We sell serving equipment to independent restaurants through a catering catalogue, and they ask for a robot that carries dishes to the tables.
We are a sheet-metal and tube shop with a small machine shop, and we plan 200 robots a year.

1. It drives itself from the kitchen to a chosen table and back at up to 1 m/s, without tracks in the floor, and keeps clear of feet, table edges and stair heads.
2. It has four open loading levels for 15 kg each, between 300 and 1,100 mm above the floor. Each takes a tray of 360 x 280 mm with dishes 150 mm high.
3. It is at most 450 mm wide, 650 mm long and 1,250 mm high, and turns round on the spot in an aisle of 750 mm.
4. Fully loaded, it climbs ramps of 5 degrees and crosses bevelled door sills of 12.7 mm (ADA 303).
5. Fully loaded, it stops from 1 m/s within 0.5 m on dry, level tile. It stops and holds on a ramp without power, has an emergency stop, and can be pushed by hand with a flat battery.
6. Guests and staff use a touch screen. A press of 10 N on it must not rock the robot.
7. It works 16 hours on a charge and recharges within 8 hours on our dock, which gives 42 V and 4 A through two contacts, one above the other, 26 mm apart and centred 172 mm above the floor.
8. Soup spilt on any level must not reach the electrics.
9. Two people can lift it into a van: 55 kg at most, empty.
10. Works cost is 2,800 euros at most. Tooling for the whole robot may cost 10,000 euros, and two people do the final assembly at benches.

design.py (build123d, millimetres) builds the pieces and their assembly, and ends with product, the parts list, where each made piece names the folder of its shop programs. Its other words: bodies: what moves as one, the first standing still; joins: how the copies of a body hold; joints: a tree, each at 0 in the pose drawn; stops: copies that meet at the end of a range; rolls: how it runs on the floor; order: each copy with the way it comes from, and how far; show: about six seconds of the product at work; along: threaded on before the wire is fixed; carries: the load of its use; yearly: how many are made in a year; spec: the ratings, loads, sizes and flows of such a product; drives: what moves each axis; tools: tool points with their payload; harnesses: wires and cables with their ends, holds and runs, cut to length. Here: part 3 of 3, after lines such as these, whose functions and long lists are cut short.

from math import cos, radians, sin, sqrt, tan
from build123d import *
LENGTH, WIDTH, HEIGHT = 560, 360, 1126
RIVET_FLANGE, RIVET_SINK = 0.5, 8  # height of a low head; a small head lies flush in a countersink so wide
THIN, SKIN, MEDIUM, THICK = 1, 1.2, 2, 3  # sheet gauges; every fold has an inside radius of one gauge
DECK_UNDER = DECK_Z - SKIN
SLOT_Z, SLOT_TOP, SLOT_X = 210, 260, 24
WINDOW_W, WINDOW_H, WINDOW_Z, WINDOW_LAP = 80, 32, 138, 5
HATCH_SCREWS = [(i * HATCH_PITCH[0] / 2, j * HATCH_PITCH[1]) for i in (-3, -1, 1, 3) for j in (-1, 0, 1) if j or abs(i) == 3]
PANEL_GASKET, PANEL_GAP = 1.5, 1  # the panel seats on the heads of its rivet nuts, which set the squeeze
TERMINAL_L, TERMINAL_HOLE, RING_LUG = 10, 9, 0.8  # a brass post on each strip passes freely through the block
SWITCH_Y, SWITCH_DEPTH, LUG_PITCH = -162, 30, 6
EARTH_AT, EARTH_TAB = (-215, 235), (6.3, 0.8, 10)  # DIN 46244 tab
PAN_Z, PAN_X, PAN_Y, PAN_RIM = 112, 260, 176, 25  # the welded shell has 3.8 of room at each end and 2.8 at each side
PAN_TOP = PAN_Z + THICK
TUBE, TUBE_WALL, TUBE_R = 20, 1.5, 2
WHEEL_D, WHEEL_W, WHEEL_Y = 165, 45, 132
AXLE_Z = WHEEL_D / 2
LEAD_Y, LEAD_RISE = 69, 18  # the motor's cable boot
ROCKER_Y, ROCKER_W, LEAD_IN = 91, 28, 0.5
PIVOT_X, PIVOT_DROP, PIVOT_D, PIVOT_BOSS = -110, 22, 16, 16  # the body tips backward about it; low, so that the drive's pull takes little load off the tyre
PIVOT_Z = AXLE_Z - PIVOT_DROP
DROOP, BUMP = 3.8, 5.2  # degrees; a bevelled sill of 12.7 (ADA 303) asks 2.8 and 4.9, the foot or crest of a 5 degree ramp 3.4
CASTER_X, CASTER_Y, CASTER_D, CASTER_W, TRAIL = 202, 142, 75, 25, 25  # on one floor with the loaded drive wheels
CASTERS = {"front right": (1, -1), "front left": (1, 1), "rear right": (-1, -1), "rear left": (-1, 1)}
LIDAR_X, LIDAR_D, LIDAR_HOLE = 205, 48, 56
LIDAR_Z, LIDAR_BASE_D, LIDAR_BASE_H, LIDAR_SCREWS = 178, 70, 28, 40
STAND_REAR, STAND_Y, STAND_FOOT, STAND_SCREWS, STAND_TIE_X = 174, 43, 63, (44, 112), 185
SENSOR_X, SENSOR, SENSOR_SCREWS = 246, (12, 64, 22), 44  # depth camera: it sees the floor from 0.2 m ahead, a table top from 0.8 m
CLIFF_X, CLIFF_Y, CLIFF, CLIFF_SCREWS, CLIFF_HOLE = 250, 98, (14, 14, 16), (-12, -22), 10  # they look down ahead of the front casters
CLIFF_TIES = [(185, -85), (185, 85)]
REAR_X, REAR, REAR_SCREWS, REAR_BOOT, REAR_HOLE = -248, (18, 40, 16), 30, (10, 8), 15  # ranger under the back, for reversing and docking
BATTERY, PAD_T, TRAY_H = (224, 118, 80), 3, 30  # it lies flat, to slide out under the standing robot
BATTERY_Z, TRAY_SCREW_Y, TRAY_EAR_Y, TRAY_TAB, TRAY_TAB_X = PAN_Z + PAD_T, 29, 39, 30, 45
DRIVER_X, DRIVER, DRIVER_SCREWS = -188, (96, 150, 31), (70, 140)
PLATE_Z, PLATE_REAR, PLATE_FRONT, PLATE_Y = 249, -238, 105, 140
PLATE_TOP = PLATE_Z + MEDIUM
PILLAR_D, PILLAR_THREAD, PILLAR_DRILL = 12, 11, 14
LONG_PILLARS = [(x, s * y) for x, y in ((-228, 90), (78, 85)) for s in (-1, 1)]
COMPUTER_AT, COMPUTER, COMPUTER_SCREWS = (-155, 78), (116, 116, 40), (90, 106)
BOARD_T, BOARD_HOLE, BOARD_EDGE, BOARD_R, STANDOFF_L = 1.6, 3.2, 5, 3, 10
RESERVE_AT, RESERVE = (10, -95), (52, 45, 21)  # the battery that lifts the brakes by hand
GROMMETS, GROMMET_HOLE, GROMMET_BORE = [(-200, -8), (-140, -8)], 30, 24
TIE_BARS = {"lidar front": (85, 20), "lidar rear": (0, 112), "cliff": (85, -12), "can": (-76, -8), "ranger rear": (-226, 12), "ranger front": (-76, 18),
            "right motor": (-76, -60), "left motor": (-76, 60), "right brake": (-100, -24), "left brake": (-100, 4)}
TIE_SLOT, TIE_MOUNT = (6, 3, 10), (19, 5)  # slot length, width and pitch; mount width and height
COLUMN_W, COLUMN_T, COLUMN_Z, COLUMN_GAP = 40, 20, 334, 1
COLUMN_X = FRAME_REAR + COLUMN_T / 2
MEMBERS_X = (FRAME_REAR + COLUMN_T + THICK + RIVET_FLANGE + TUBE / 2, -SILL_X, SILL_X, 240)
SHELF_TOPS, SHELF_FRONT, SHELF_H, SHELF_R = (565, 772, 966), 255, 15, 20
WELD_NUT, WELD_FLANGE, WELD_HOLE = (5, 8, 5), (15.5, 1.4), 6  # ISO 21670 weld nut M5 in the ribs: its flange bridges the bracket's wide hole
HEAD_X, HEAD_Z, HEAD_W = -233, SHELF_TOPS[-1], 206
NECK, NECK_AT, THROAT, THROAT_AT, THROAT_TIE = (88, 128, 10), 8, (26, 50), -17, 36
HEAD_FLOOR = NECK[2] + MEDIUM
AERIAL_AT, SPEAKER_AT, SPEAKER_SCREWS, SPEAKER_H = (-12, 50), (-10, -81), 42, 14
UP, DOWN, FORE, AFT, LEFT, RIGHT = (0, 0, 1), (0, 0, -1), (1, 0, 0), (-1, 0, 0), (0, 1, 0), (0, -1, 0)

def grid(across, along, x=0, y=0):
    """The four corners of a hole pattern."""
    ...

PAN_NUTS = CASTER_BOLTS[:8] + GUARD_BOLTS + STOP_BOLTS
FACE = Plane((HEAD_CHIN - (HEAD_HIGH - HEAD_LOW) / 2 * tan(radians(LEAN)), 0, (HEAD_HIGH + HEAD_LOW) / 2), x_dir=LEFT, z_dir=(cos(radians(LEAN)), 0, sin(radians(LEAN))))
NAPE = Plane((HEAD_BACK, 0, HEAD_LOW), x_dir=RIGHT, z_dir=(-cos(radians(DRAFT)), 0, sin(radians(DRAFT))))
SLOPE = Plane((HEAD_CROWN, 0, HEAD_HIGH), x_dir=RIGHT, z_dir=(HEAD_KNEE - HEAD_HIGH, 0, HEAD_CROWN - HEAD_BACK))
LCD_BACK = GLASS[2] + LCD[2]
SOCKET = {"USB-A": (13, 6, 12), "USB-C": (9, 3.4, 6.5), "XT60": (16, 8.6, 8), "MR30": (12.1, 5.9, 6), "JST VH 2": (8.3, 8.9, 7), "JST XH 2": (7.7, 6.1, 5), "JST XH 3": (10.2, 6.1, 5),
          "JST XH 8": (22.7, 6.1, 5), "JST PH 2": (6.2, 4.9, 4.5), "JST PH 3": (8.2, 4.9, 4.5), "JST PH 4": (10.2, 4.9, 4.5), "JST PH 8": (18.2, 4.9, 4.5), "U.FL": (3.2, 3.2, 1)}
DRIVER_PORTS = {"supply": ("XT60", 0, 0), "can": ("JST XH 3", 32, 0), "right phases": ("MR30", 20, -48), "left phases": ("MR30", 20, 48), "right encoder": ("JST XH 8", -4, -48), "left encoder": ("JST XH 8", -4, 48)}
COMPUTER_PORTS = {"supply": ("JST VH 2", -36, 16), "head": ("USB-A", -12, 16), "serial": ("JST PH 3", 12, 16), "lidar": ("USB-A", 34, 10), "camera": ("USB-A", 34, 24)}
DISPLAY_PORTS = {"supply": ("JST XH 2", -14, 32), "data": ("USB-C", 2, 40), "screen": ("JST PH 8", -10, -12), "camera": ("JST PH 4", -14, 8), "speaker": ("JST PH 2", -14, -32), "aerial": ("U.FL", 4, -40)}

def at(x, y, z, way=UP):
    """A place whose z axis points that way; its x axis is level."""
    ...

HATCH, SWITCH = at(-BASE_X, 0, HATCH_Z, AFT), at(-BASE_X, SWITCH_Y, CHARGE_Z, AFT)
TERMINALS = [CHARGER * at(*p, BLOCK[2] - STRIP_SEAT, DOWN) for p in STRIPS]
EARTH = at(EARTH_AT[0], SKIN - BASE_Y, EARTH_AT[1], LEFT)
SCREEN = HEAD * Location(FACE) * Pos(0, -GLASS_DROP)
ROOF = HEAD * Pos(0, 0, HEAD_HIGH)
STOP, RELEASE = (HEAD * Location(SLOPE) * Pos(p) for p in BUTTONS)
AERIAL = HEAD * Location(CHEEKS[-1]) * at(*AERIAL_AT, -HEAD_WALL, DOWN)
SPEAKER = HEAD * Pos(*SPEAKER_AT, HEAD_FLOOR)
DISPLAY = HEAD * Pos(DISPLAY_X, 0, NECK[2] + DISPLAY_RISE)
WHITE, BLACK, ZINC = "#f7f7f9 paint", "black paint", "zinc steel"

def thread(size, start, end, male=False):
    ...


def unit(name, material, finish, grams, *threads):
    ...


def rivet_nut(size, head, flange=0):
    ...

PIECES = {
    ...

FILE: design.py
    "Stop button": unit("emergency stop switch 16 mm, twist release, 2 NC, 30 V 3 A", "PA6", "#c81e1e plastic", 22, thread(16, (0, 0, 0), (0, 0, -10), True)),
    "Release button": unit("momentary push switch 16 mm, 1 NO, 30 V 3 A", "stainless steel", "stainless steel", 18, thread(16, (0, 0, 0), (0, 0, -10), True)),
    "Switch nut": unit("panel nut M16x1", "brass", "nickel", 3, thread(16, (0, 0, 0), (0, 0, 3))),
    "Bush": unit("flanged wrapped plain bush 16 x 18 x 12, PTFE-lined, ISO 3547", "steel", "steel", 6),
    **{name: unit("rubber buffer ring 20 x 5, bore 11.5", "rubber NBR", "black rubber", 1.2) for name in ("Bump stop", "Droop stop")},
    **{name: unit("thick washer 6.4 x 17 x 3, DIN 7349", "steel", ZINC, 4.6) for name in ("Droop washer", "Post washer")},
    **{name: unit("thick washer 5.3 x 15 x 2, DIN 7349", "steel", ZINC, 2.4) for name in ("Shelf washer", "Lug washer")},
    "Terminal post": unit("brass hexagon spacer M4 x 10, male-female", "brass", "nickel", 3.4, thread(4, (0, 0, 0), (0, 0, -5), True), thread(4, (0, 0, TERMINAL_L), (0, 0, TERMINAL_L - 7))),
    "Terminal screw": unit("terminal screw M4 x 6 with captive spring washer", "steel", "nickel", 1.2, thread(4, (0, 0, 0), (0, 0, -6), True)),
    "Deck gasket": unit("self-adhesive soft closed-cell silicone foam strip 8 x 4, white, 1.8 m", "foam", "white foam", 14),
    "Panel gasket": unit("self-adhesive soft closed-cell silicone foam strip 8 x 1.5, white, 0.9 m", "foam", "white foam", 3),
    "Lens shade": unit("black foam sleeve 24 x 18 x 16", "foam", "black foam", 0.5),
    "Column seal": unit("food-grade silicone sealant, white", "silicone", "white plastic", 0.4),
    "Grommet": unit("rubber grommet, bore 24, for a 30 hole in 2 mm sheet", "rubber EPDM", "black rubber", 3),
    "Earth tab": unit("weld-on earth tab 6.3 x 0.8", "steel", "copper", 0.65),
    **{name: unit("self-adhesive tie mount 19 x 19", "PA6", "white plastic", 1) for name in ("Tie mount", "Chassis tie mount")},
    "Shelf nut": unit("flanged hexagon weld nut M5, ISO 21670, unplated", "steel", "steel", 2.9, thread(5, (0, 0, 0), (0, 0, WELD_NUT[2]))),
    "Panel nut": rivet_nut(4, "flat", PANEL_GAP),
    "Column nut": rivet_nut(5, "low", RIVET_FLANGE),
    "Bracket nut": rivet_nut(5, "small countersunk"),
}


# ---------------------------------------------------------------- Bodies, joints and joins


def copies(name, count, lot=1):
    """The names in the lot-th run of so many copies."""
    return [f"{name}-{(lot - 1) * count + k + 1}" for k in range(count)]


def joined(names, to, how):
    return [[name, to, how] for name in names]


def hinge(name, on, place, axis):
    return {"name": name, "type": "hinge", "on": on, "moves": name, "at": place, "axis": axis}


HANDS = [(1, -1, "right"), (2, 1, "left")]
SHELVES = ["Shelf-1", "Shelf-2", "Top shelf-1"]
STATOR_PARTS = {"Hub stator": 1, "Hub winding": 1, "Hub brake": 1, "Hub encoder": 1, "Hub bearing inner": 2}
ROTOR_PARTS = {"Hub rotor": 1, "Hub magnets": 1, "Hub cover": 1, "Hub screw": 6, "Hub bearing outer": 2, "Hub seal": 1, "Tyre": 1}
ROCKER_PARTS = {"Rocker": 1, "Bush": 2, "Carrier cap": 1, "Cap screw": 4, "Caster seat": 1, "Tail screw": 4}
CASTER_PARTS = {"Caster plate": 1, "Caster screw": 4}


def kit(parts, lot):
    return [copy for name, count in parts.items() for copy in copies(name, count, lot)]


# The hub motors slow the robot electrically; their spring-applied brakes stop and hold it without power (standing loaded on 5 degrees asks 3.8 N m of each).
# The rockers follow sills and ramps: a level floor holds them at 0.
BODIES, JOINTS, STOPS, DRIVES = {"frame": []}, [], [], []
for n, s, hand in HANDS:
    rocker, wheel = f"{hand} suspension", f"{hand} wheel"
    BODIES |= {rocker: kit(ROCKER_PARTS | STATOR_PARTS, n) + kit(CASTER_PARTS, n + 2), wheel: kit(ROTOR_PARTS, n)}
    JOINTS += [hinge(rocker, "frame", (PIVOT_X, s * ROCKER_Y, PIVOT_Z), RIGHT) | {"range": [-DROOP, BUMP]}, hinge(wheel, rocker, (0, s * WHEEL_Y, AXLE_Z), LEFT)]
    STOPS += [{"joint": rocker, "at": angle, "between": [f"Rocker-{n}", f"{ring}-{n}"]} for angle, ring in ((-DROOP, "Droop stop"), (BUMP, "Bump stop"))]
    DRIVES += [{"joint": wheel, "by": [f"Hub stator-{n}", f"Hub rotor-{n}"], "rated": 8, "peak": 15, "speed": 695, "brake": True}]  # 1 m/s
for n, (name, (i, j)) in enumerate(CASTERS.items(), 1):
    BODIES |= {f"{name} swivel": [f"Caster fork-{n}"], f"{name} caster": [f"Caster wheel-{n}"]}
    mount = "frame" if i > 0 else f"{name.split()[1]} suspension"
    JOINTS += [hinge(f"{name} swivel", mount, (i * CASTER_X, j * CASTER_Y, PAN_Z - 12), UP), hinge(f"{name} caster", f"{name} swivel", (i * (CASTER_X - TRAIL), j * CASTER_Y, CASTER_D / 2), LEFT)]
BODIES["lidar"] = ["Lidar head-1"]
JOINTS += [hinge("lidar", "frame", (LIDAR_X, 0, SLOT_Z), UP)]
DRIVES += [{"joint": "lidar", "by": ["Lidar base-1", "Lidar head-1"], "rated": 0.005, "peak": 0.015, "speed": 3600}]

JOINS = [
    # MIG welds
    *joined(copies("Sill", 2) + copies("Wheel arch", 2), "Chassis-1", "weld"),
    *(j for n in (1, 2) for j in joined(copies("Arch side", 2, n), f"Wheel arch-{n}", "weld")),
    *joined(copies("Arch side", 4), "Chassis-1", "weld"),  # all along their feet: the inner ones are the webs that carry the rockers' stops
    *([f"Nut bar-{n}", f"{hand.title()} foot bar-1", "weld"] for n, _, hand in HANDS),  # tacked at the tube's open end
    *([member, beam, "weld"] for member in copies("Cross member", 4) for beam in copies("Deck beam", 2)),
    *joined(copies("Post", 2), "Cross member-3", "weld"),
    *joined(copies("Post", 2, 2), "Cross member-2", "weld"),
    *([f"Post-{n + 2}", f"Deck beam-{n}", "weld"] for n in (1, 2)),
    *([f"Post foot-{n}", f"Post-{n}", "weld"] for n in range(1, 5)),
    # TIG welds, dressed flush before coating; the shell's seams and corners are welded tight
    *joined(["Slot floor-1", "Brow-1", "Back-1"], "Shell-1", "weld"),
    *([wall, plate, "weld"] for wall in copies("Slot wall", 2) for plate in ("Slot floor-1", "Brow-1")),
    *joined(["Slot floor-1", "Brow-1", *copies("Slot wall", 2)], "Slot niche-1", "weld"),
    *([f"{hand.title()} {tube}-1", link, "weld"] for n, _, hand in HANDS for tube in ("upright", "rail") for link in (f"Elbow-{n}", f"{hand.title()} foot bar-1")),
    *joined(copies("Cross arm", 2) + ["Column tab-1"], "Column-1", "weld"),
    *(j for n, shelf in enumerate(SHELVES, 1) for j in joined(copies("Shelf corner", 2, n), shelf, "weld")),
    # Stud, projection and spot welds
    ["Earth tab-1", "Shell-1", "weld"],
    ["Drip hood-1", "Service panel-1", "weld"],
    *(j for n in range(1, 7) for j in joined(copies("Shelf nut", 2, n), f"Shelf rib-{n}", "weld")),
    *(j for n, shelf in enumerate(SHELVES, 1) for j in joined(copies("Shelf rib", 2, n), shelf, "weld")),
    *joined(copies("Shell lug", 2), "Back-1", "weld"),
    *joined(copies("Shell lug", 2, 2) + copies("Shell rest", 2), "Shell-1", "weld"),
    # Clinch nuts and standoffs: the sheet flows into their undercuts, which are left plain
    *joined(copies("Chassis nut", len(PAN_NUTS)) + copies("Tray nut", 4), "Chassis-1", "press"),
    *([f"Lug nut-{n}", f"Shell lug-{n}", "press"] for n in range(1, 5)),
    *joined(copies("Block nut", 4), "Service panel-1", "press"),
    *joined(copies("Board standoff", 8) + copies("Computer nut", 4), "Electronics plate-1", "press"),
    *joined(copies("Display standoff", 4) + copies("Neck nut", 4) + copies("Speaker nut", 2) + copies("Hood nut", 4), "Head floor-1", "press"),

    # Dowels and bushes in their holes; rubber rings stretched over the sleeves
    *(j for n in (1, 2) for j in joined(copies("Fork dowel", 2, n), f"Pivot fork-{n}", "press")),
    *(j for n in (1, 2) for j in joined(copies("Bush", 2, n), f"Rocker-{n}", "press")),
    *([f"{ring}-{n}", f"Stop sleeve-{n}", "press"] for ring in ("Bump stop", "Droop stop") for n in (1, 2)),
    # Rivet nuts
    *([nut, f"{hand.title()} {'upright' if k < 4 else 'rail'}-1", "crimp"] for n, _, hand in HANDS for k, nut in enumerate(copies("Bracket nut", 7, n))),
    *joined(copies("Column nut", 2), "Cross member-1", "crimp"),
    *joined(copies("Panel nut", len(HATCH_SCREWS)), "Back-1", "crimp"),
    # Sealant
    ["Column seal-1", "Deck-1", "glue"],
    ["Column seal-1", "Column-1", "glue"],
    # Adhesive tape
    ["Deck gasket-1", "Deck-1", "glue"],
    ["Panel gasket-1", "Service panel-1", "glue"],
    ["Lidar gasket-1", "Lidar base-1", "glue"],
    ["Battery pad-1", "Battery tray-1", "glue"],
    ["Window-1", "Shell-1", "glue"],
    ["Window bezel-1", "Window-1", "glue"],
    ["Filter-1", "Turret-1", "glue"],
    ["Screen-1", "Head hood-1", "glue"],
    ["Aerial-1", "Head hood-1", "glue"],
    *([mount, base, "glue"] for mount, base in zip(copies("Tie mount", 3), ("Lidar stand-1", "Cross member-1", "Cross member-2"))),
    *joined(copies("Chassis tie mount", 2), "Chassis-1", "glue"),
    # Grommets and straps
    *joined(copies("Grommet", 2), "Electronics plate-1", "snap"),
    *joined(copies("Battery strap", 2), "Battery-1", "tie"),
    *joined(copies("Battery strap", 2), "Battery tray-1", "tie"),
    *(["Reserve strap-1", held, "tie"] for held in ("Reserve battery-1", "Electronics plate-1")),
]


# ---------------------------------------------------------------- Order of assembly


def put(names, way=None, travel=40):
    return {"put": [names] if isinstance(names, str) else names, **({"from": way, "travel": travel} if way else {})}


def group(name, *steps):
    return {"group": name, "steps": list(steps)}


def drive_module(n, s, hand):
    """The fork stays on the chassis; in service motor and rocker come off downward."""
    return [
        group(f"{hand} fork", put(f"Pivot fork-{n}"), put(copies("Fork dowel", 2, n), UP)),
        put(f"@{hand} fork", DOWN), put(copies("Fork screw", 4, n), UP),
        group(f"{hand} stop", put(f"Stop sleeve-{n}"), put(f"Bump stop-{n}", UP), put(f"Droop stop-{n}", DOWN)),
        group(f"{hand} rocker", put(f"Rocker-{n}"), put(f"Bush-{2 * n - 1}", RIGHT), put(f"Bush-{2 * n}", LEFT), put(f"Caster seat-{n}", UP), put(copies("Tail screw", 4, n), UP)),
        put(f"@{hand} rocker", DOWN, 100), put(f"Pivot pin-{n}", (0, s, 0), 70), put(copies("Pin screw", 2, n), DOWN),
        put(f"@{hand} stop", FORE, 30), put(f"Droop washer-{n}", DOWN), put(f"Droop screw-{n}", DOWN, 70),
        put(kit(STATOR_PARTS | ROTOR_PARTS, n), DOWN, 170), put(f"Carrier cap-{n}", DOWN, 90), put(copies("Cap screw", 4, n), DOWN),
        put(f"{hand.title()} wheel guard-1", DOWN, 120), put(copies("Guard screw", 3, n), DOWN),
    ]


def side_frame(n, s, hand):
    inward = (0, -s, 0)
    return group(f"{hand} frame", put(f"{hand.title()} foot bar-1"), put(f"Nut bar-{n}", AFT, 460), put(f"{hand.title()} upright-1", AFT), put(f"Elbow-{n}", UP), put(f"{hand.title()} rail-1", FORE),
                 put(copies("Bracket nut", 7, n), inward), put(kit({"Bracket": 4, "Front bracket": 3}, n), inward), put(copies("Bracket screw", 7, n), inward))


def shelf_groups(n, shelf):
    ribs = [group(f"rib {k}", put(f"Shelf rib-{k}"), put(copies("Shelf nut", 2, k), UP)) for k in (2 * n - 1, 2 * n)]
    return [*ribs, group(f"shelf {n}", put(shelf), put(copies("Shelf corner", 2, n), DOWN), *(put("@" + rib["group"], DOWN) for rib in ribs))]


ORDER = [
    # Chassis; casters, motors, battery and lidar stand go on from below, and come off so with the shell in place
    put("Chassis-1"), put(copies("Chassis nut", len(PAN_NUTS)) + copies("Tray nut", 4), UP), put(copies("Sill", 2), UP),
    *(group(f"{hand} arch", put(f"Arch side-{2 * n - 1}"), put(f"Wheel arch-{n}", (0, s, 0)), put(f"Arch side-{2 * n}", (0, s, 0))) for n, s, hand in HANDS),
    put("@right arch", UP), put("@left arch", UP),
    *(step for hand in HANDS for step in drive_module(*hand)),
    *(put([f"Caster plate-{n}", f"Caster fork-{n}", f"Caster wheel-{n}"], DOWN) for n in range(1, 5)), put(copies("Caster screw", 16), DOWN),
    group("battery", put("Battery tray-1"), put("Battery pad-1", UP), put("Battery-1", UP), {"put": copies("Battery strap", 2), "in_place": "threaded"}),
    {"put": ["@battery"], "path": [[0, 0, -105], [-400, 0, 0]]}, put(copies("Tray screw", 4), DOWN),
    group("sensors", put("Lidar stand-1"), put("Tie mount-1", DOWN, 70), put("Low sensor-1", FORE), put(copies("Sensor screw", 2), AFT, 80),
          put(["Lidar base-1", "Lidar head-1", "Lidar cover-1"], UP), put(copies("Lidar screw", 4), DOWN, 90), put("Lidar gasket-1", UP, 60)),
    put("@sensors", DOWN, 160), put(copies("Stand screw", 4), DOWN),
    put(copies("Cliff sensor", 2) + copies("Chassis tie mount", 2), UP), put("Rear sensor-1", DOWN), put(copies("Cliff screw", 4) + copies("Ranger screw", 2), UP),
    # Electronics, reached in service through the hatch
    put("Servo driver-1", UP), put(copies("Driver screw", 4), UP),
    put(copies("Long pillar", 4), UP), put(copies("Pillar screw", 4), DOWN),
    group("electronics", put("Electronics plate-1"), put(copies("Board standoff", 8), DOWN), put(copies("Computer nut", 4), DOWN), put(copies("Grommet", 2), UP),
          put(["Power board-1", "Control board-1", "Computer-1", "Reserve battery-1"], UP), put(copies("Board screw", 8), UP), put(copies("Computer screw", 4), UP, 60),
          {"put": ["Reserve strap-1"], "in_place": "threaded"}),
    put("@electronics", UP), put(copies("Plate screw", 4), UP, 60),
    # Shell
    *(group(f"lug {n}", put(f"Shell lug-{n}"), put(f"Lug nut-{n}", UP)) for n in range(1, 5)),
    group("back", put("Back-1"), put("@lug 1", FORE), put("@lug 2", FORE)),
    group("shell", put("Shell-1"), put("@lug 3", AFT), put("@lug 4", AFT), put("Shell rest-1", LEFT), put("Shell rest-2", RIGHT),
          put("Slot floor-1", AFT, 540), put("Slot niche-1", UP, 170), put(copies("Slot wall", 2), AFT, 440), put("Brow-1", FORE, 250), put("@back", AFT), put("Earth tab-1", LEFT),
          put(copies("Panel nut", len(HATCH_SCREWS)), AFT), put("Window-1", AFT), put("Window bezel-1", FORE), put("Main switch-1", AFT), put("Switch nut-1", FORE)),
    put("@shell", UP, 260), put(copies("Lug washer", 4), DOWN), put(copies("Lug screw", 4), DOWN),
    # Rack, built and wired on the bench; four screws and two plugs behind the hatch part it from the base
    *(side_frame(*hand) for hand in HANDS),
    *(step for n, shelf in enumerate(SHELVES, 1) for step in shelf_groups(n, shelf)),
    group("column", put("Column-1"), put("Column tab-1", FORE), put("Cross arm-1", RIGHT), put("Cross arm-2", LEFT)),
    group("head floor", put("Head floor-1"), put(copies("Neck nut", 4), UP), put(copies("Display standoff", 4) + copies("Speaker nut", 2), DOWN), put(copies("Hood nut", 4), tuple(-NAPE.z_dir)),
          put(["Display board-1", "Speaker-1"], UP), put(copies("Display screw", 4) + copies("Speaker screw", 2), UP)),
    group("rack", put("Deck beam-1"), put(copies("Cross member", 4), LEFT), put("Deck beam-2", LEFT), put(copies("Post", 4), DOWN), put(copies("Post foot", 4), DOWN),
          put(copies("Column nut", 2), AFT), put(copies("Tie mount", 3)[1:], DOWN), put("Deck-1", UP), put("@right frame", UP), put("@left frame", UP), put(copies("Frame screw", 8), DOWN),
          put("@column", AFT), put(copies("Column screw", 2), AFT), put("Deck gasket-1", DOWN, 240), {"put": ["Column seal-1"], "in_place": "poured"},
          *({"put": [f"@shelf {n}"], "path": [[0, 0, 3], [540, 0, 0]]} for n in (1, 2, 3)), put(copies("Shelf washer", 14), DOWN), put(copies("Shelf screw", 14), DOWN),
          put("Neck-1", UP), put("@head floor", UP, 80), put(copies("Neck screw", 4), DOWN)),
    put("@rack", UP, 240), put(copies("Post washer", 4), DOWN), put(copies("Post screw", 4), DOWN),
    # Head
    group("hood", put("Head hood-1"), put("Aerial-1", LEFT, 10), put(["Stop button-1", "Release button-1"], tuple(SLOPE.z_dir)), put(copies("Switch nut", 3)[1:], tuple(-SLOPE.z_dir)), put("Ceiling camera-1", UP),
          put(copies("Camera screw", 2), DOWN, 130), put("Lens shade-1", UP), put("Turret-1", UP, 50), put(copies("Turret screw", 3), DOWN, 130), put("Filter-1", UP), put("Screen-1", tuple(FACE.z_dir))),
    put("@hood", UP, 80), put(copies("Hood screw", 4), tuple(NAPE.z_dir)),
    # Service panel with the charging contacts
    group("contacts", put("Contact block-1"), put(copies("Charging strip", 2), AFT), put(copies("Strip screw", 4) + copies("Terminal post", 2), FORE), put(copies("Terminal screw", 2), FORE)),
    group("panel", put("Service panel-1"), put("Drip hood-1", AFT), put(copies("Block nut", 4) + ["Panel gasket-1"], FORE), put("Block gasket-1", AFT), put("@contacts", AFT), put(copies("Block screw", 4), AFT)),
    put("@panel", AFT), put(copies("Panel screw", len(HATCH_SCREWS)), AFT),
]


# ---------------------------------------------------------------- Wiring
# PACK 37 V from the battery, main fuse 15 A for the AWG14 leads. VDRIVE 37 V through two DC relays in series to the servo driver: 10 A, 18 A for seconds.
# VON 37 V through the main switch, fuse 3 A and an inrush resistor, to the converters: +12V 3.5 A of 5 (computer with lidar and depth camera 1.4 A, head 1 A, stop chain 1.1 A; each fused 2 A) and +5V 0.3 A (controller, cliff and rear sensors; fused 1 A).
# RESERVE 12 V 1 A from a small NiMH pack with its own fuse, to the release button alone; VON keeps it full with 11 mA.
# CHARGE 42 V 4 A from the dock's strips, fuse 6.3 A, through a diode to the pack.
# Each hub motor has a channel of the servo driver (6 A, 12 A peak); its lead carries phases, Hall sensors, encoder and brake (12 V 0.5 A, from the power board). The controller commands the driver over CAN.
# The stop button's first contact drops both relays and both brakes, its second tells the controller; both run in the head harness.
# The precharge lies behind the first relay, so a stop leaves the driver no supply; what the motors give back returns to the pack through a diode.
# The controller reads VDRIVE at each start and so finds a welded contact. The release button lifts the brakes while it is held, for pushing by hand, also with a flat pack, a blown fuse or the switch off.
# Lidar and depth camera (the low sensor) take 5 V and data from the computer's USB; the rear sensor is on the controller's serial port, and each cliff sensor has an input there.
# Screen, ceiling camera, speaker and aerial plug into the display board, which is on the computer's USB.


def xyz(vector):
    return [round(v, 3) for v in vector]


def end(copy, by, place, **words):
    """A wire end that leaves along the place's z axis."""
    plane = Plane(place)
    return {"on": copy, "by": by, "at": xyz(plane.origin), "out": xyz(plane.z_dir), "row": xyz(plane.x_dir), **words}


def ports(copy, place, sockets):
    return {name: end(copy, kind, place * Pos(x, y, SOCKET[kind][2])) for name, (kind, x, y) in sockets.items()}


def lugs(copy, place, count):
    tips = place * at(0, 0, -SWITCH_DEPTH, DOWN)
    return end(copy, "spade 2.8", tips, pins={str(n): xyz((tips * Pos(p)).position) for n, p in enumerate(grid(LUG_PITCH, LUG_PITCH)[:count], 1)})


def power(ref, **words):
    return {"board": "Power board-1", "ref": ref, **words}


def control(ref):
    return {"board": "Control board-1", "ref": ref}


def plate_tie(bar, z):
    return {"tie": "Electronics plate-1", "at": (*TIE_BARS[bar], z), "along": FORE}


def mount_tie(n, x, z):
    return {"tie": f"Tie mount-{n}", "at": (x, 0, z - TIE_MOUNT[1]), "along": FORE}


def straight(a, b, size, amps, nets, skip=0):
    """Wires from pin to pin in order, each given as its net and colour."""
    return [[net, f"{a}.{n + skip}", f"{b}.{n}", f"{size} {colour}", amps] for n, (net, colour) in enumerate(map(str.split, nets.split(",")), 1)]


def in_head(x, y, z):
    return [HEAD_X + x, y, HEAD_Z + z]


DRIVER_ENDS = ports("Servo driver-1", Pos(DRIVER_X, 0, PAN_TOP + DRIVER[2]), DRIVER_PORTS)
COMPUTER_ENDS = ports("Computer-1", at(COMPUTER_AT[0] + COMPUTER[0] / 2, COMPUTER_AT[1], PLATE_TOP, FORE), COMPUTER_PORTS)
DISPLAY_ENDS = ports("Display board-1", DISPLAY * Pos(0, 0, BOARD_T), DISPLAY_PORTS)
DISPLAY_ENDS["aerial"]["exit"] = RIGHT
WIRED = "Plate screw-4"  # the base is wired once the electronics plate is fast


def motor_harness(n, s, hand):
    return {
        "name": f"{hand.title()} motor", "after": WIRED,
        "ends": {"motor": end(f"Hub stator-{n}", "lead", Pos(0, s * LEAD_Y, AXLE_Z + LEAD_RISE)), "phases": DRIVER_ENDS[f"{hand} phases"], "encoder": DRIVER_ENDS[f"{hand} encoder"],
                 "brake": power(f"J{7 + n}", keyed="both brake outlets are alike")},
        "holds": {"tie": plate_tie(f"{hand} motor", PLATE_Z - 4), "top": plate_tie(f"{hand} brake", PLATE_TOP + 2)},
        "runs": [{"via": ["motor", 205, [6, s * LEAD_Y, 200], "tie"], "cover": "braid"}, ["tie", 145, [-150, s * 52, 215], "phases"], ["tie", 175, [-170, s * 60, 218], "encoder"],
                 ["tie", (155, 170)[n - 1], [-120, s * 40, 228], [-140, s * 7 - 8, PLATE_Z], [-124, s * 10 - 11, 266], "top", (75, 90)[n - 1], [-70, s * 8 - 30, 275], "brake"]],
        "wires": straight("motor", "phases", "AWG16 silicone", 6, "U yellow, V green, W blue")
        + straight("motor", "encoder", "AWG26 flex", 0.1, "ENC_5V red, ENC_GND black, ENC_A white, ENC_B grey, HALL_U yellow, HALL_V green, HALL_W blue, TEMP brown", skip=3)
        + straight("motor", "brake", "AWG24 flex", 0.5, "BRAKE orange, BRAKE_LOW violet", skip=11),
    }


def head_lead(name, copy, place, length, point, **leads):
    """Long enough to be plugged in while the hood is held above its place."""
    run = {"via": ["unit", length, in_head(*point), "board"], **({"cover": "twisted"} if "wires" in leads else {})}
    return {"name": name.title(), "after": "Neck screw-4", "ends": {"unit": end(copy, "lead", place), "board": DISPLAY_ENDS[name]}, "runs": [run], **leads}


HARNESSES = [
    {
        "name": "Battery", "after": WIRED,  # plugged in last, through the service hatch
        "ends": {"pack": end("Battery-1", "lead", at(14 - BATTERY[0] / 2, -28, BATTERY_Z + BATTERY[2], (-1, 0, 1))), "board": power("J1", after="Hood screw-4", keyed="the board's inlet is male")},
        "runs": [["pack", 265, [-125, -28, 212], [-178, -22, 208], [*GROMMETS[0], PLATE_Z], [-199, -28, 315], "board"]],
        "wires": straight("pack", "board", "AWG14 silicone", 11, "GND black, PACK red"),
    },
    {
        "name": "Drive supply", "after": WIRED,
        "ends": {"board": power("J2", keyed="the board's outlet is female"), "driver": DRIVER_ENDS["supply"]},
        "runs": [["board", 235, [-112, -30, 318], [-146, -8, PLATE_Z], [-170, 0, 205], "driver"]],
        "wires": straight("board", "driver", "AWG14 silicone", 10, "GND black, VDRIVE red"),
    },
    *(motor_harness(*hand) for hand in HANDS),
    {
        "name": "Control link", "after": WIRED,
        "ends": {"power": power("J7"), "control": control("J1")},
        "runs": [{"via": ["power", 140, [-45, -70, 298], "control"], "cover": "spiral"}],
        "wires": straight("power", "control", "AWG24", 0.3, "+5V red, GND black, ENABLE green, STOP yellow, VSENSE white, DOCK blue, GND black, RUN orange, LIFT violet, DSENSE grey"),
    },
    {
        "name": "CAN", "after": WIRED,
        "ends": {"control": control("J2"), "driver": DRIVER_ENDS["can"]},
        "holds": {"tie": plate_tie("can", PLATE_TOP + 2)},
        "runs": [{"via": ["control", 125, [-15, -10, 285], "tie", 170, [-118, -4, 268], [-134, -3, PLATE_Z], "driver"], "cover": "twisted"}],
        "wires": straight("control", "driver", "AWG24", 0.1, "CANH yellow, CANL green, GND black"),
    },
    {
        "name": "Serial", "after": WIRED,
        "ends": {"control": control("J3"), "computer": COMPUTER_ENDS["serial"]},
        "runs": [{"via": ["control", 130, [-45, 65, 282], "computer"], "cover": "twisted"}],
        "wires": straight("control", "computer", "AWG26", 0.1, "HOST_TX white, HOST_RX green, GND black"),
    },
    {
        "name": "Computer supply", "after": WIRED,
        "ends": {"power": power("J5"), "computer": COMPUTER_ENDS["supply"]},
        "runs": [{"via": ["power", 195, [-55, -40, 296], [-52, 25, 275], "computer"], "cover": "twisted"}],
        "wires": straight("power", "computer", "AWG22", 1.4, "+12V_PC yellow, GND black"),
    },
    {
        "name": "Lidar and low sensor", "after": WIRED,
        "ends": {"lidar": end("Lidar base-1", "lead", at(LIDAR_X - LIDAR_BASE_D / 2, 0, LIDAR_Z + 8, AFT)), "sensor": end("Low sensor-1", "lead", at(SENSOR_X, 0, WINDOW_Z, AFT)),
                 **{f"{name} port": COMPUTER_ENDS[name] | {"keyed": "any USB port serves"} for name in ("lidar", "camera")}},
        "holds": {"stand": mount_tie(1, STAND_TIE_X, LIDAR_Z - MEDIUM - 2.2), "front": plate_tie("lidar front", PLATE_TOP + 4), "rear": plate_tie("lidar rear", PLATE_TOP + 4)},
        "runs": [["lidar", 135, [132, 2, 200], [122, 14, 245], "front"], ["sensor", 75, "stand", 170, [140, 14, 178], [126, 26, 240], "front"],
                 ["front", 140, [50, 70, 257], "rear"], ["rear", 64, "lidar port"], ["rear", 68, "camera port"]],
        "cables": [{"kind": "USB cable", "d": 4, "from": source, "to": port, "amps": 0.4} for source, port in (("lidar", "lidar port"), ("sensor", "camera port"))],
    },
    {
        "name": "Cliff sensors", "after": WIRED,
        "ends": {**{hand: end(f"Cliff sensor-{n}", "lead", at(CLIFF_X - CLIFF[0] / 2, s * CLIFF_Y, PAN_TOP + 12, AFT)) for n, s, hand in HANDS}, "control": control("J5")},
        "holds": {**{f"{hand} tie": {"tie": f"Chassis tie mount-{n}", "at": (*CLIFF_TIES[n - 1], PAN_TOP + TIE_MOUNT[1] + 2), "along": FORE} for n, _, hand in HANDS},
                  "branch": {"at": (132, -20, 175), "along": UP}, "tie": plate_tie("cliff", PLATE_TOP + 2.5)},
        "runs": [*({"via": [hand, 65, f"{hand} tie", (115, 145)[n - 1], [148, s * 45 - 10, 138], "branch"], "cover": "sleeve"} for n, s, hand in HANDS),
                 {"via": ["branch", 115, [116, -14, 248], "tie", 80, [52, -2, 284], "control"], "cover": "sleeve"}],
        "wires": straight("control", "right", "AWG26", 0.02, "+5V red, GND black, CLIFF_R white") + straight("control", "left", "AWG26", 0.02, "+5V red, GND black, CLIFF_L green", skip=3),
    },
    {
        "name": "Rear sensor", "after": WIRED,
        "ends": {"sensor": end("Rear sensor-1", "lead", Pos(REAR_X, 0, PAN_Z + REAR_BOOT[1])), "control": control("J4")},
        "holds": {name: plate_tie(f"ranger {name}", PLATE_TOP + 2) for name in ("rear", "front")},
        "runs": [{"via": ["sensor", 165, [-244, 16, 170], [-250, 12, 238], "rear", 155, [-150, 14, 254], "front", 90, [-35, 22, 286], "control"], "cover": "sleeve"}],
        "wires": straight("sensor", "control", "AWG26", 0.1, "+5V red, GND black, REAR_TX white, REAR_RX green"),
    },
    {
        "name": "Reserve", "after": WIRED,
        "ends": {"pack": end("Reserve battery-1", "lead", at(RESERVE_AT[0] - RESERVE[0] / 2, RESERVE_AT[1], PLATE_TOP + 14, AFT)), "board": power("J10")},
        "runs": [{"via": ["pack", 100, [-45, -97, 278], [-78, -95, 288], "board"], "cover": "twisted"}],
        "wires": straight("pack", "board", "AWG24", 1, "RESERVE red, GND black"),
    },
    {
        "name": "Back", "after": "Lug screw-4",
        "ends": {
            "switch": lugs("Main switch-1", SWITCH, 2), "on": power("J3"), "charge": power("J4"), "earth": end("Earth tab-1", "spade 6.3", EARTH * Pos(0, 0, EARTH_TAB[2])),
            **{name: {"on": f"Terminal screw-{n}", "by": "ring M4", "at": xyz((post * Pos(0, 0, TERMINAL_L)).position), "out": RIGHT, "row": FORE} for name, n, post in zip(("plus", "minus"), (1, 2), TERMINALS)},
        },
        "holds": {"tie": {"tie": "Long pillar-1", "at": (LONG_PILLARS[0][0] - PILLAR_D / 2 - 3, LONG_PILLARS[0][1], 222), "along": UP}},
        "runs": [["switch", 120, [-205, -125, 180], [-236, -104, 195], "tie"], ["earth", 135, [-215, -125, 205], [-228, -108, 185], "tie"],
                 ["plus", 160, [-238, -45, 205], [-248, -75, 170], "tie"], ["minus", 160, [-242, -45, 178], [-250, -85, 155], "tie"],  # slack to lay the panel back
                 ["tie", 120, [-245, -95, 255], [-225, -92, 296], "on"], ["tie", 125, [-246, -88, 255], [-225, -76, 296], "charge"]],
        "wires": [*straight("on", "switch", "AWG20", 1.4, "SWITCH red, VON orange"), ["CHARGE", "charge.3", "plus.1", "AWG18 red", 4], ["GND", "charge.1", "minus.1", "AWG18 black", 4],
                  ["GND", "charge.2", "earth.1", "AWG18 green-yellow", 0]],
    },
    {
        "name": "Head", "after": "Neck screw-4",
        "ends": {"power": power("J6", after="Post screw-4"), "computer": COMPUTER_ENDS["head"] | {"after": "Post screw-4"}, "supply": DISPLAY_ENDS["supply"], "data": DISPLAY_ENDS["data"],
                 "stop": lugs("Stop button-1", STOP, 4), "release": lugs("Release button-1", RELEASE, 2)},
        "holds": {
            **{name: mount_tie(n, x, DECK_UNDER - TUBE - 4) for name, n, x in zip(("rear", "front"), (2, 3), MEMBERS_X)},
            "throat": {"tie": "Head floor-1", "at": in_head(THROAT_AT, THROAT_TIE, HEAD_FLOOR + 4), "along": LEFT},
        },
        "runs": [["power", 150, [-70, -40, 322], "front"], ["computer", 170, [-35, 45, 295], [-70, 5, 325], "front"],
                 {"via": ["front", 103, "rear", 712, [COLUMN_X - 2, 0, COLUMN_Z + 6], [COLUMN_X - 2, 0, 380], [COLUMN_X, -12, 900], in_head(THROAT_AT, -10, -5), in_head(THROAT_AT, 15, 17), "throat"], "cover": "braid"},
                 ["throat", 120, in_head(-8, 66, 40), in_head(8, 45, 55), "supply"], ["throat", 150, in_head(0, 84, 30), in_head(24, 68, 72), "data"],
                 ["throat", 165, in_head(-20, 80, 35), in_head(22, 80, 55), "stop"], ["throat", 245, in_head(-36, 58, 28), in_head(-36, -10, 40), in_head(18, -45, 52), "release"]],
        "wires": straight("power", "supply", "AWG22", 1, "+12V_HEAD yellow, GND black") + straight("power", "stop", "AWG22", 1.1, "+12V_STOP red, COIL orange, STOP white, GND black", skip=2)
        + straight("power", "release", "AWG22", 1, "RESERVE brown, BY_HAND violet", skip=6),
        "cables": [{"kind": "USB cable", "d": 4, "from": "computer", "to": "data", "amps": 0.1}],
    },
    head_lead("screen", "Screen-1", SCREEN * at(-12, 0, -LCD_BACK, DOWN), 120, (-10, -14, 60),
              wires=straight("unit", "board", "AWG28", 0.4, "LCD_5V red, LCD_GND black, CLK_P blue, CLK_N white, DATA_P green, DATA_N grey, TOUCH_SCL yellow, TOUCH_SDA brown")),
    head_lead("camera", "Ceiling camera-1", ROOF * at(0, 0, 0, DOWN), 160, (-35, 5, 70), wires=straight("unit", "board", "AWG28", 0.3, "CAM_5V red, CAM_DM white, CAM_DP green, CAM_GND black")),
    head_lead("speaker", "Speaker-1", SPEAKER * Pos(0, 0, SPEAKER_H), 80, (2, -56, 45), wires=straight("unit", "board", "AWG26", 0.5, "SPK_P red, SPK_N black")),
    head_lead("aerial", "Aerial-1", AERIAL * Pos(0, 0, THIN), 140, (25, -70, 65), cables=[{"kind": "coax", "d": 1.13, "from": "unit", "to": "board"}]),
]

product = {
    "name": "Restaurant delivery robot",
    "yearly": 200,
    "pieces": PIECES,
    "bodies": BODIES,
    "joins": JOINS,
    "joints": JOINTS,
    "stops": STOPS,
    "drives": DRIVES,
    "rolls": {"along": FORE, "wheels": [*([f"{hand} wheel", f"Tyre-{n}"] for n, _, hand in HANDS), *([f"{name} caster", f"Caster wheel-{n}"] for n, name in enumerate(CASTERS, 1))]},
    "tools": [{"on": shelf, "at": (0, 0, z), "payload_kg": 15} for shelf, z in zip(SHELVES, SHELF_TOPS)],
    "carries": [{"on": [level], "newtons": 150} for level in (*SHELVES, "Deck-1")],
    "order": ORDER,
    "harnesses": HARNESSES,
    "show": [
        {"move": {"lidar": 720}, "seconds": 1, "steady": True},
        {"move": {"roll": 200, "rear right swivel": 180, "rear left swivel": -180, "lidar": 1800}, "seconds": 1.5},
        {"move": {"roll": 600, "lidar": 3240}, "seconds": 1.5, "steady": True},
        {"move": {"roll": 800, "lidar": 4320}, "seconds": 1.5},
        {"move": {"lidar": 5040}, "seconds": 1, "steady": True},
        {"move": {"roll": 600, "front right swivel": 180, "front left swivel": -180, "rear right swivel": 0, "rear left swivel": 0, "lidar": 6120}, "seconds": 1.5},
    ],
    "spec": {"size": [LENGTH, WIDTH, HEIGHT], "grams": 45500, "volts": 37, "watts": 46, "run_hours": 16},
}
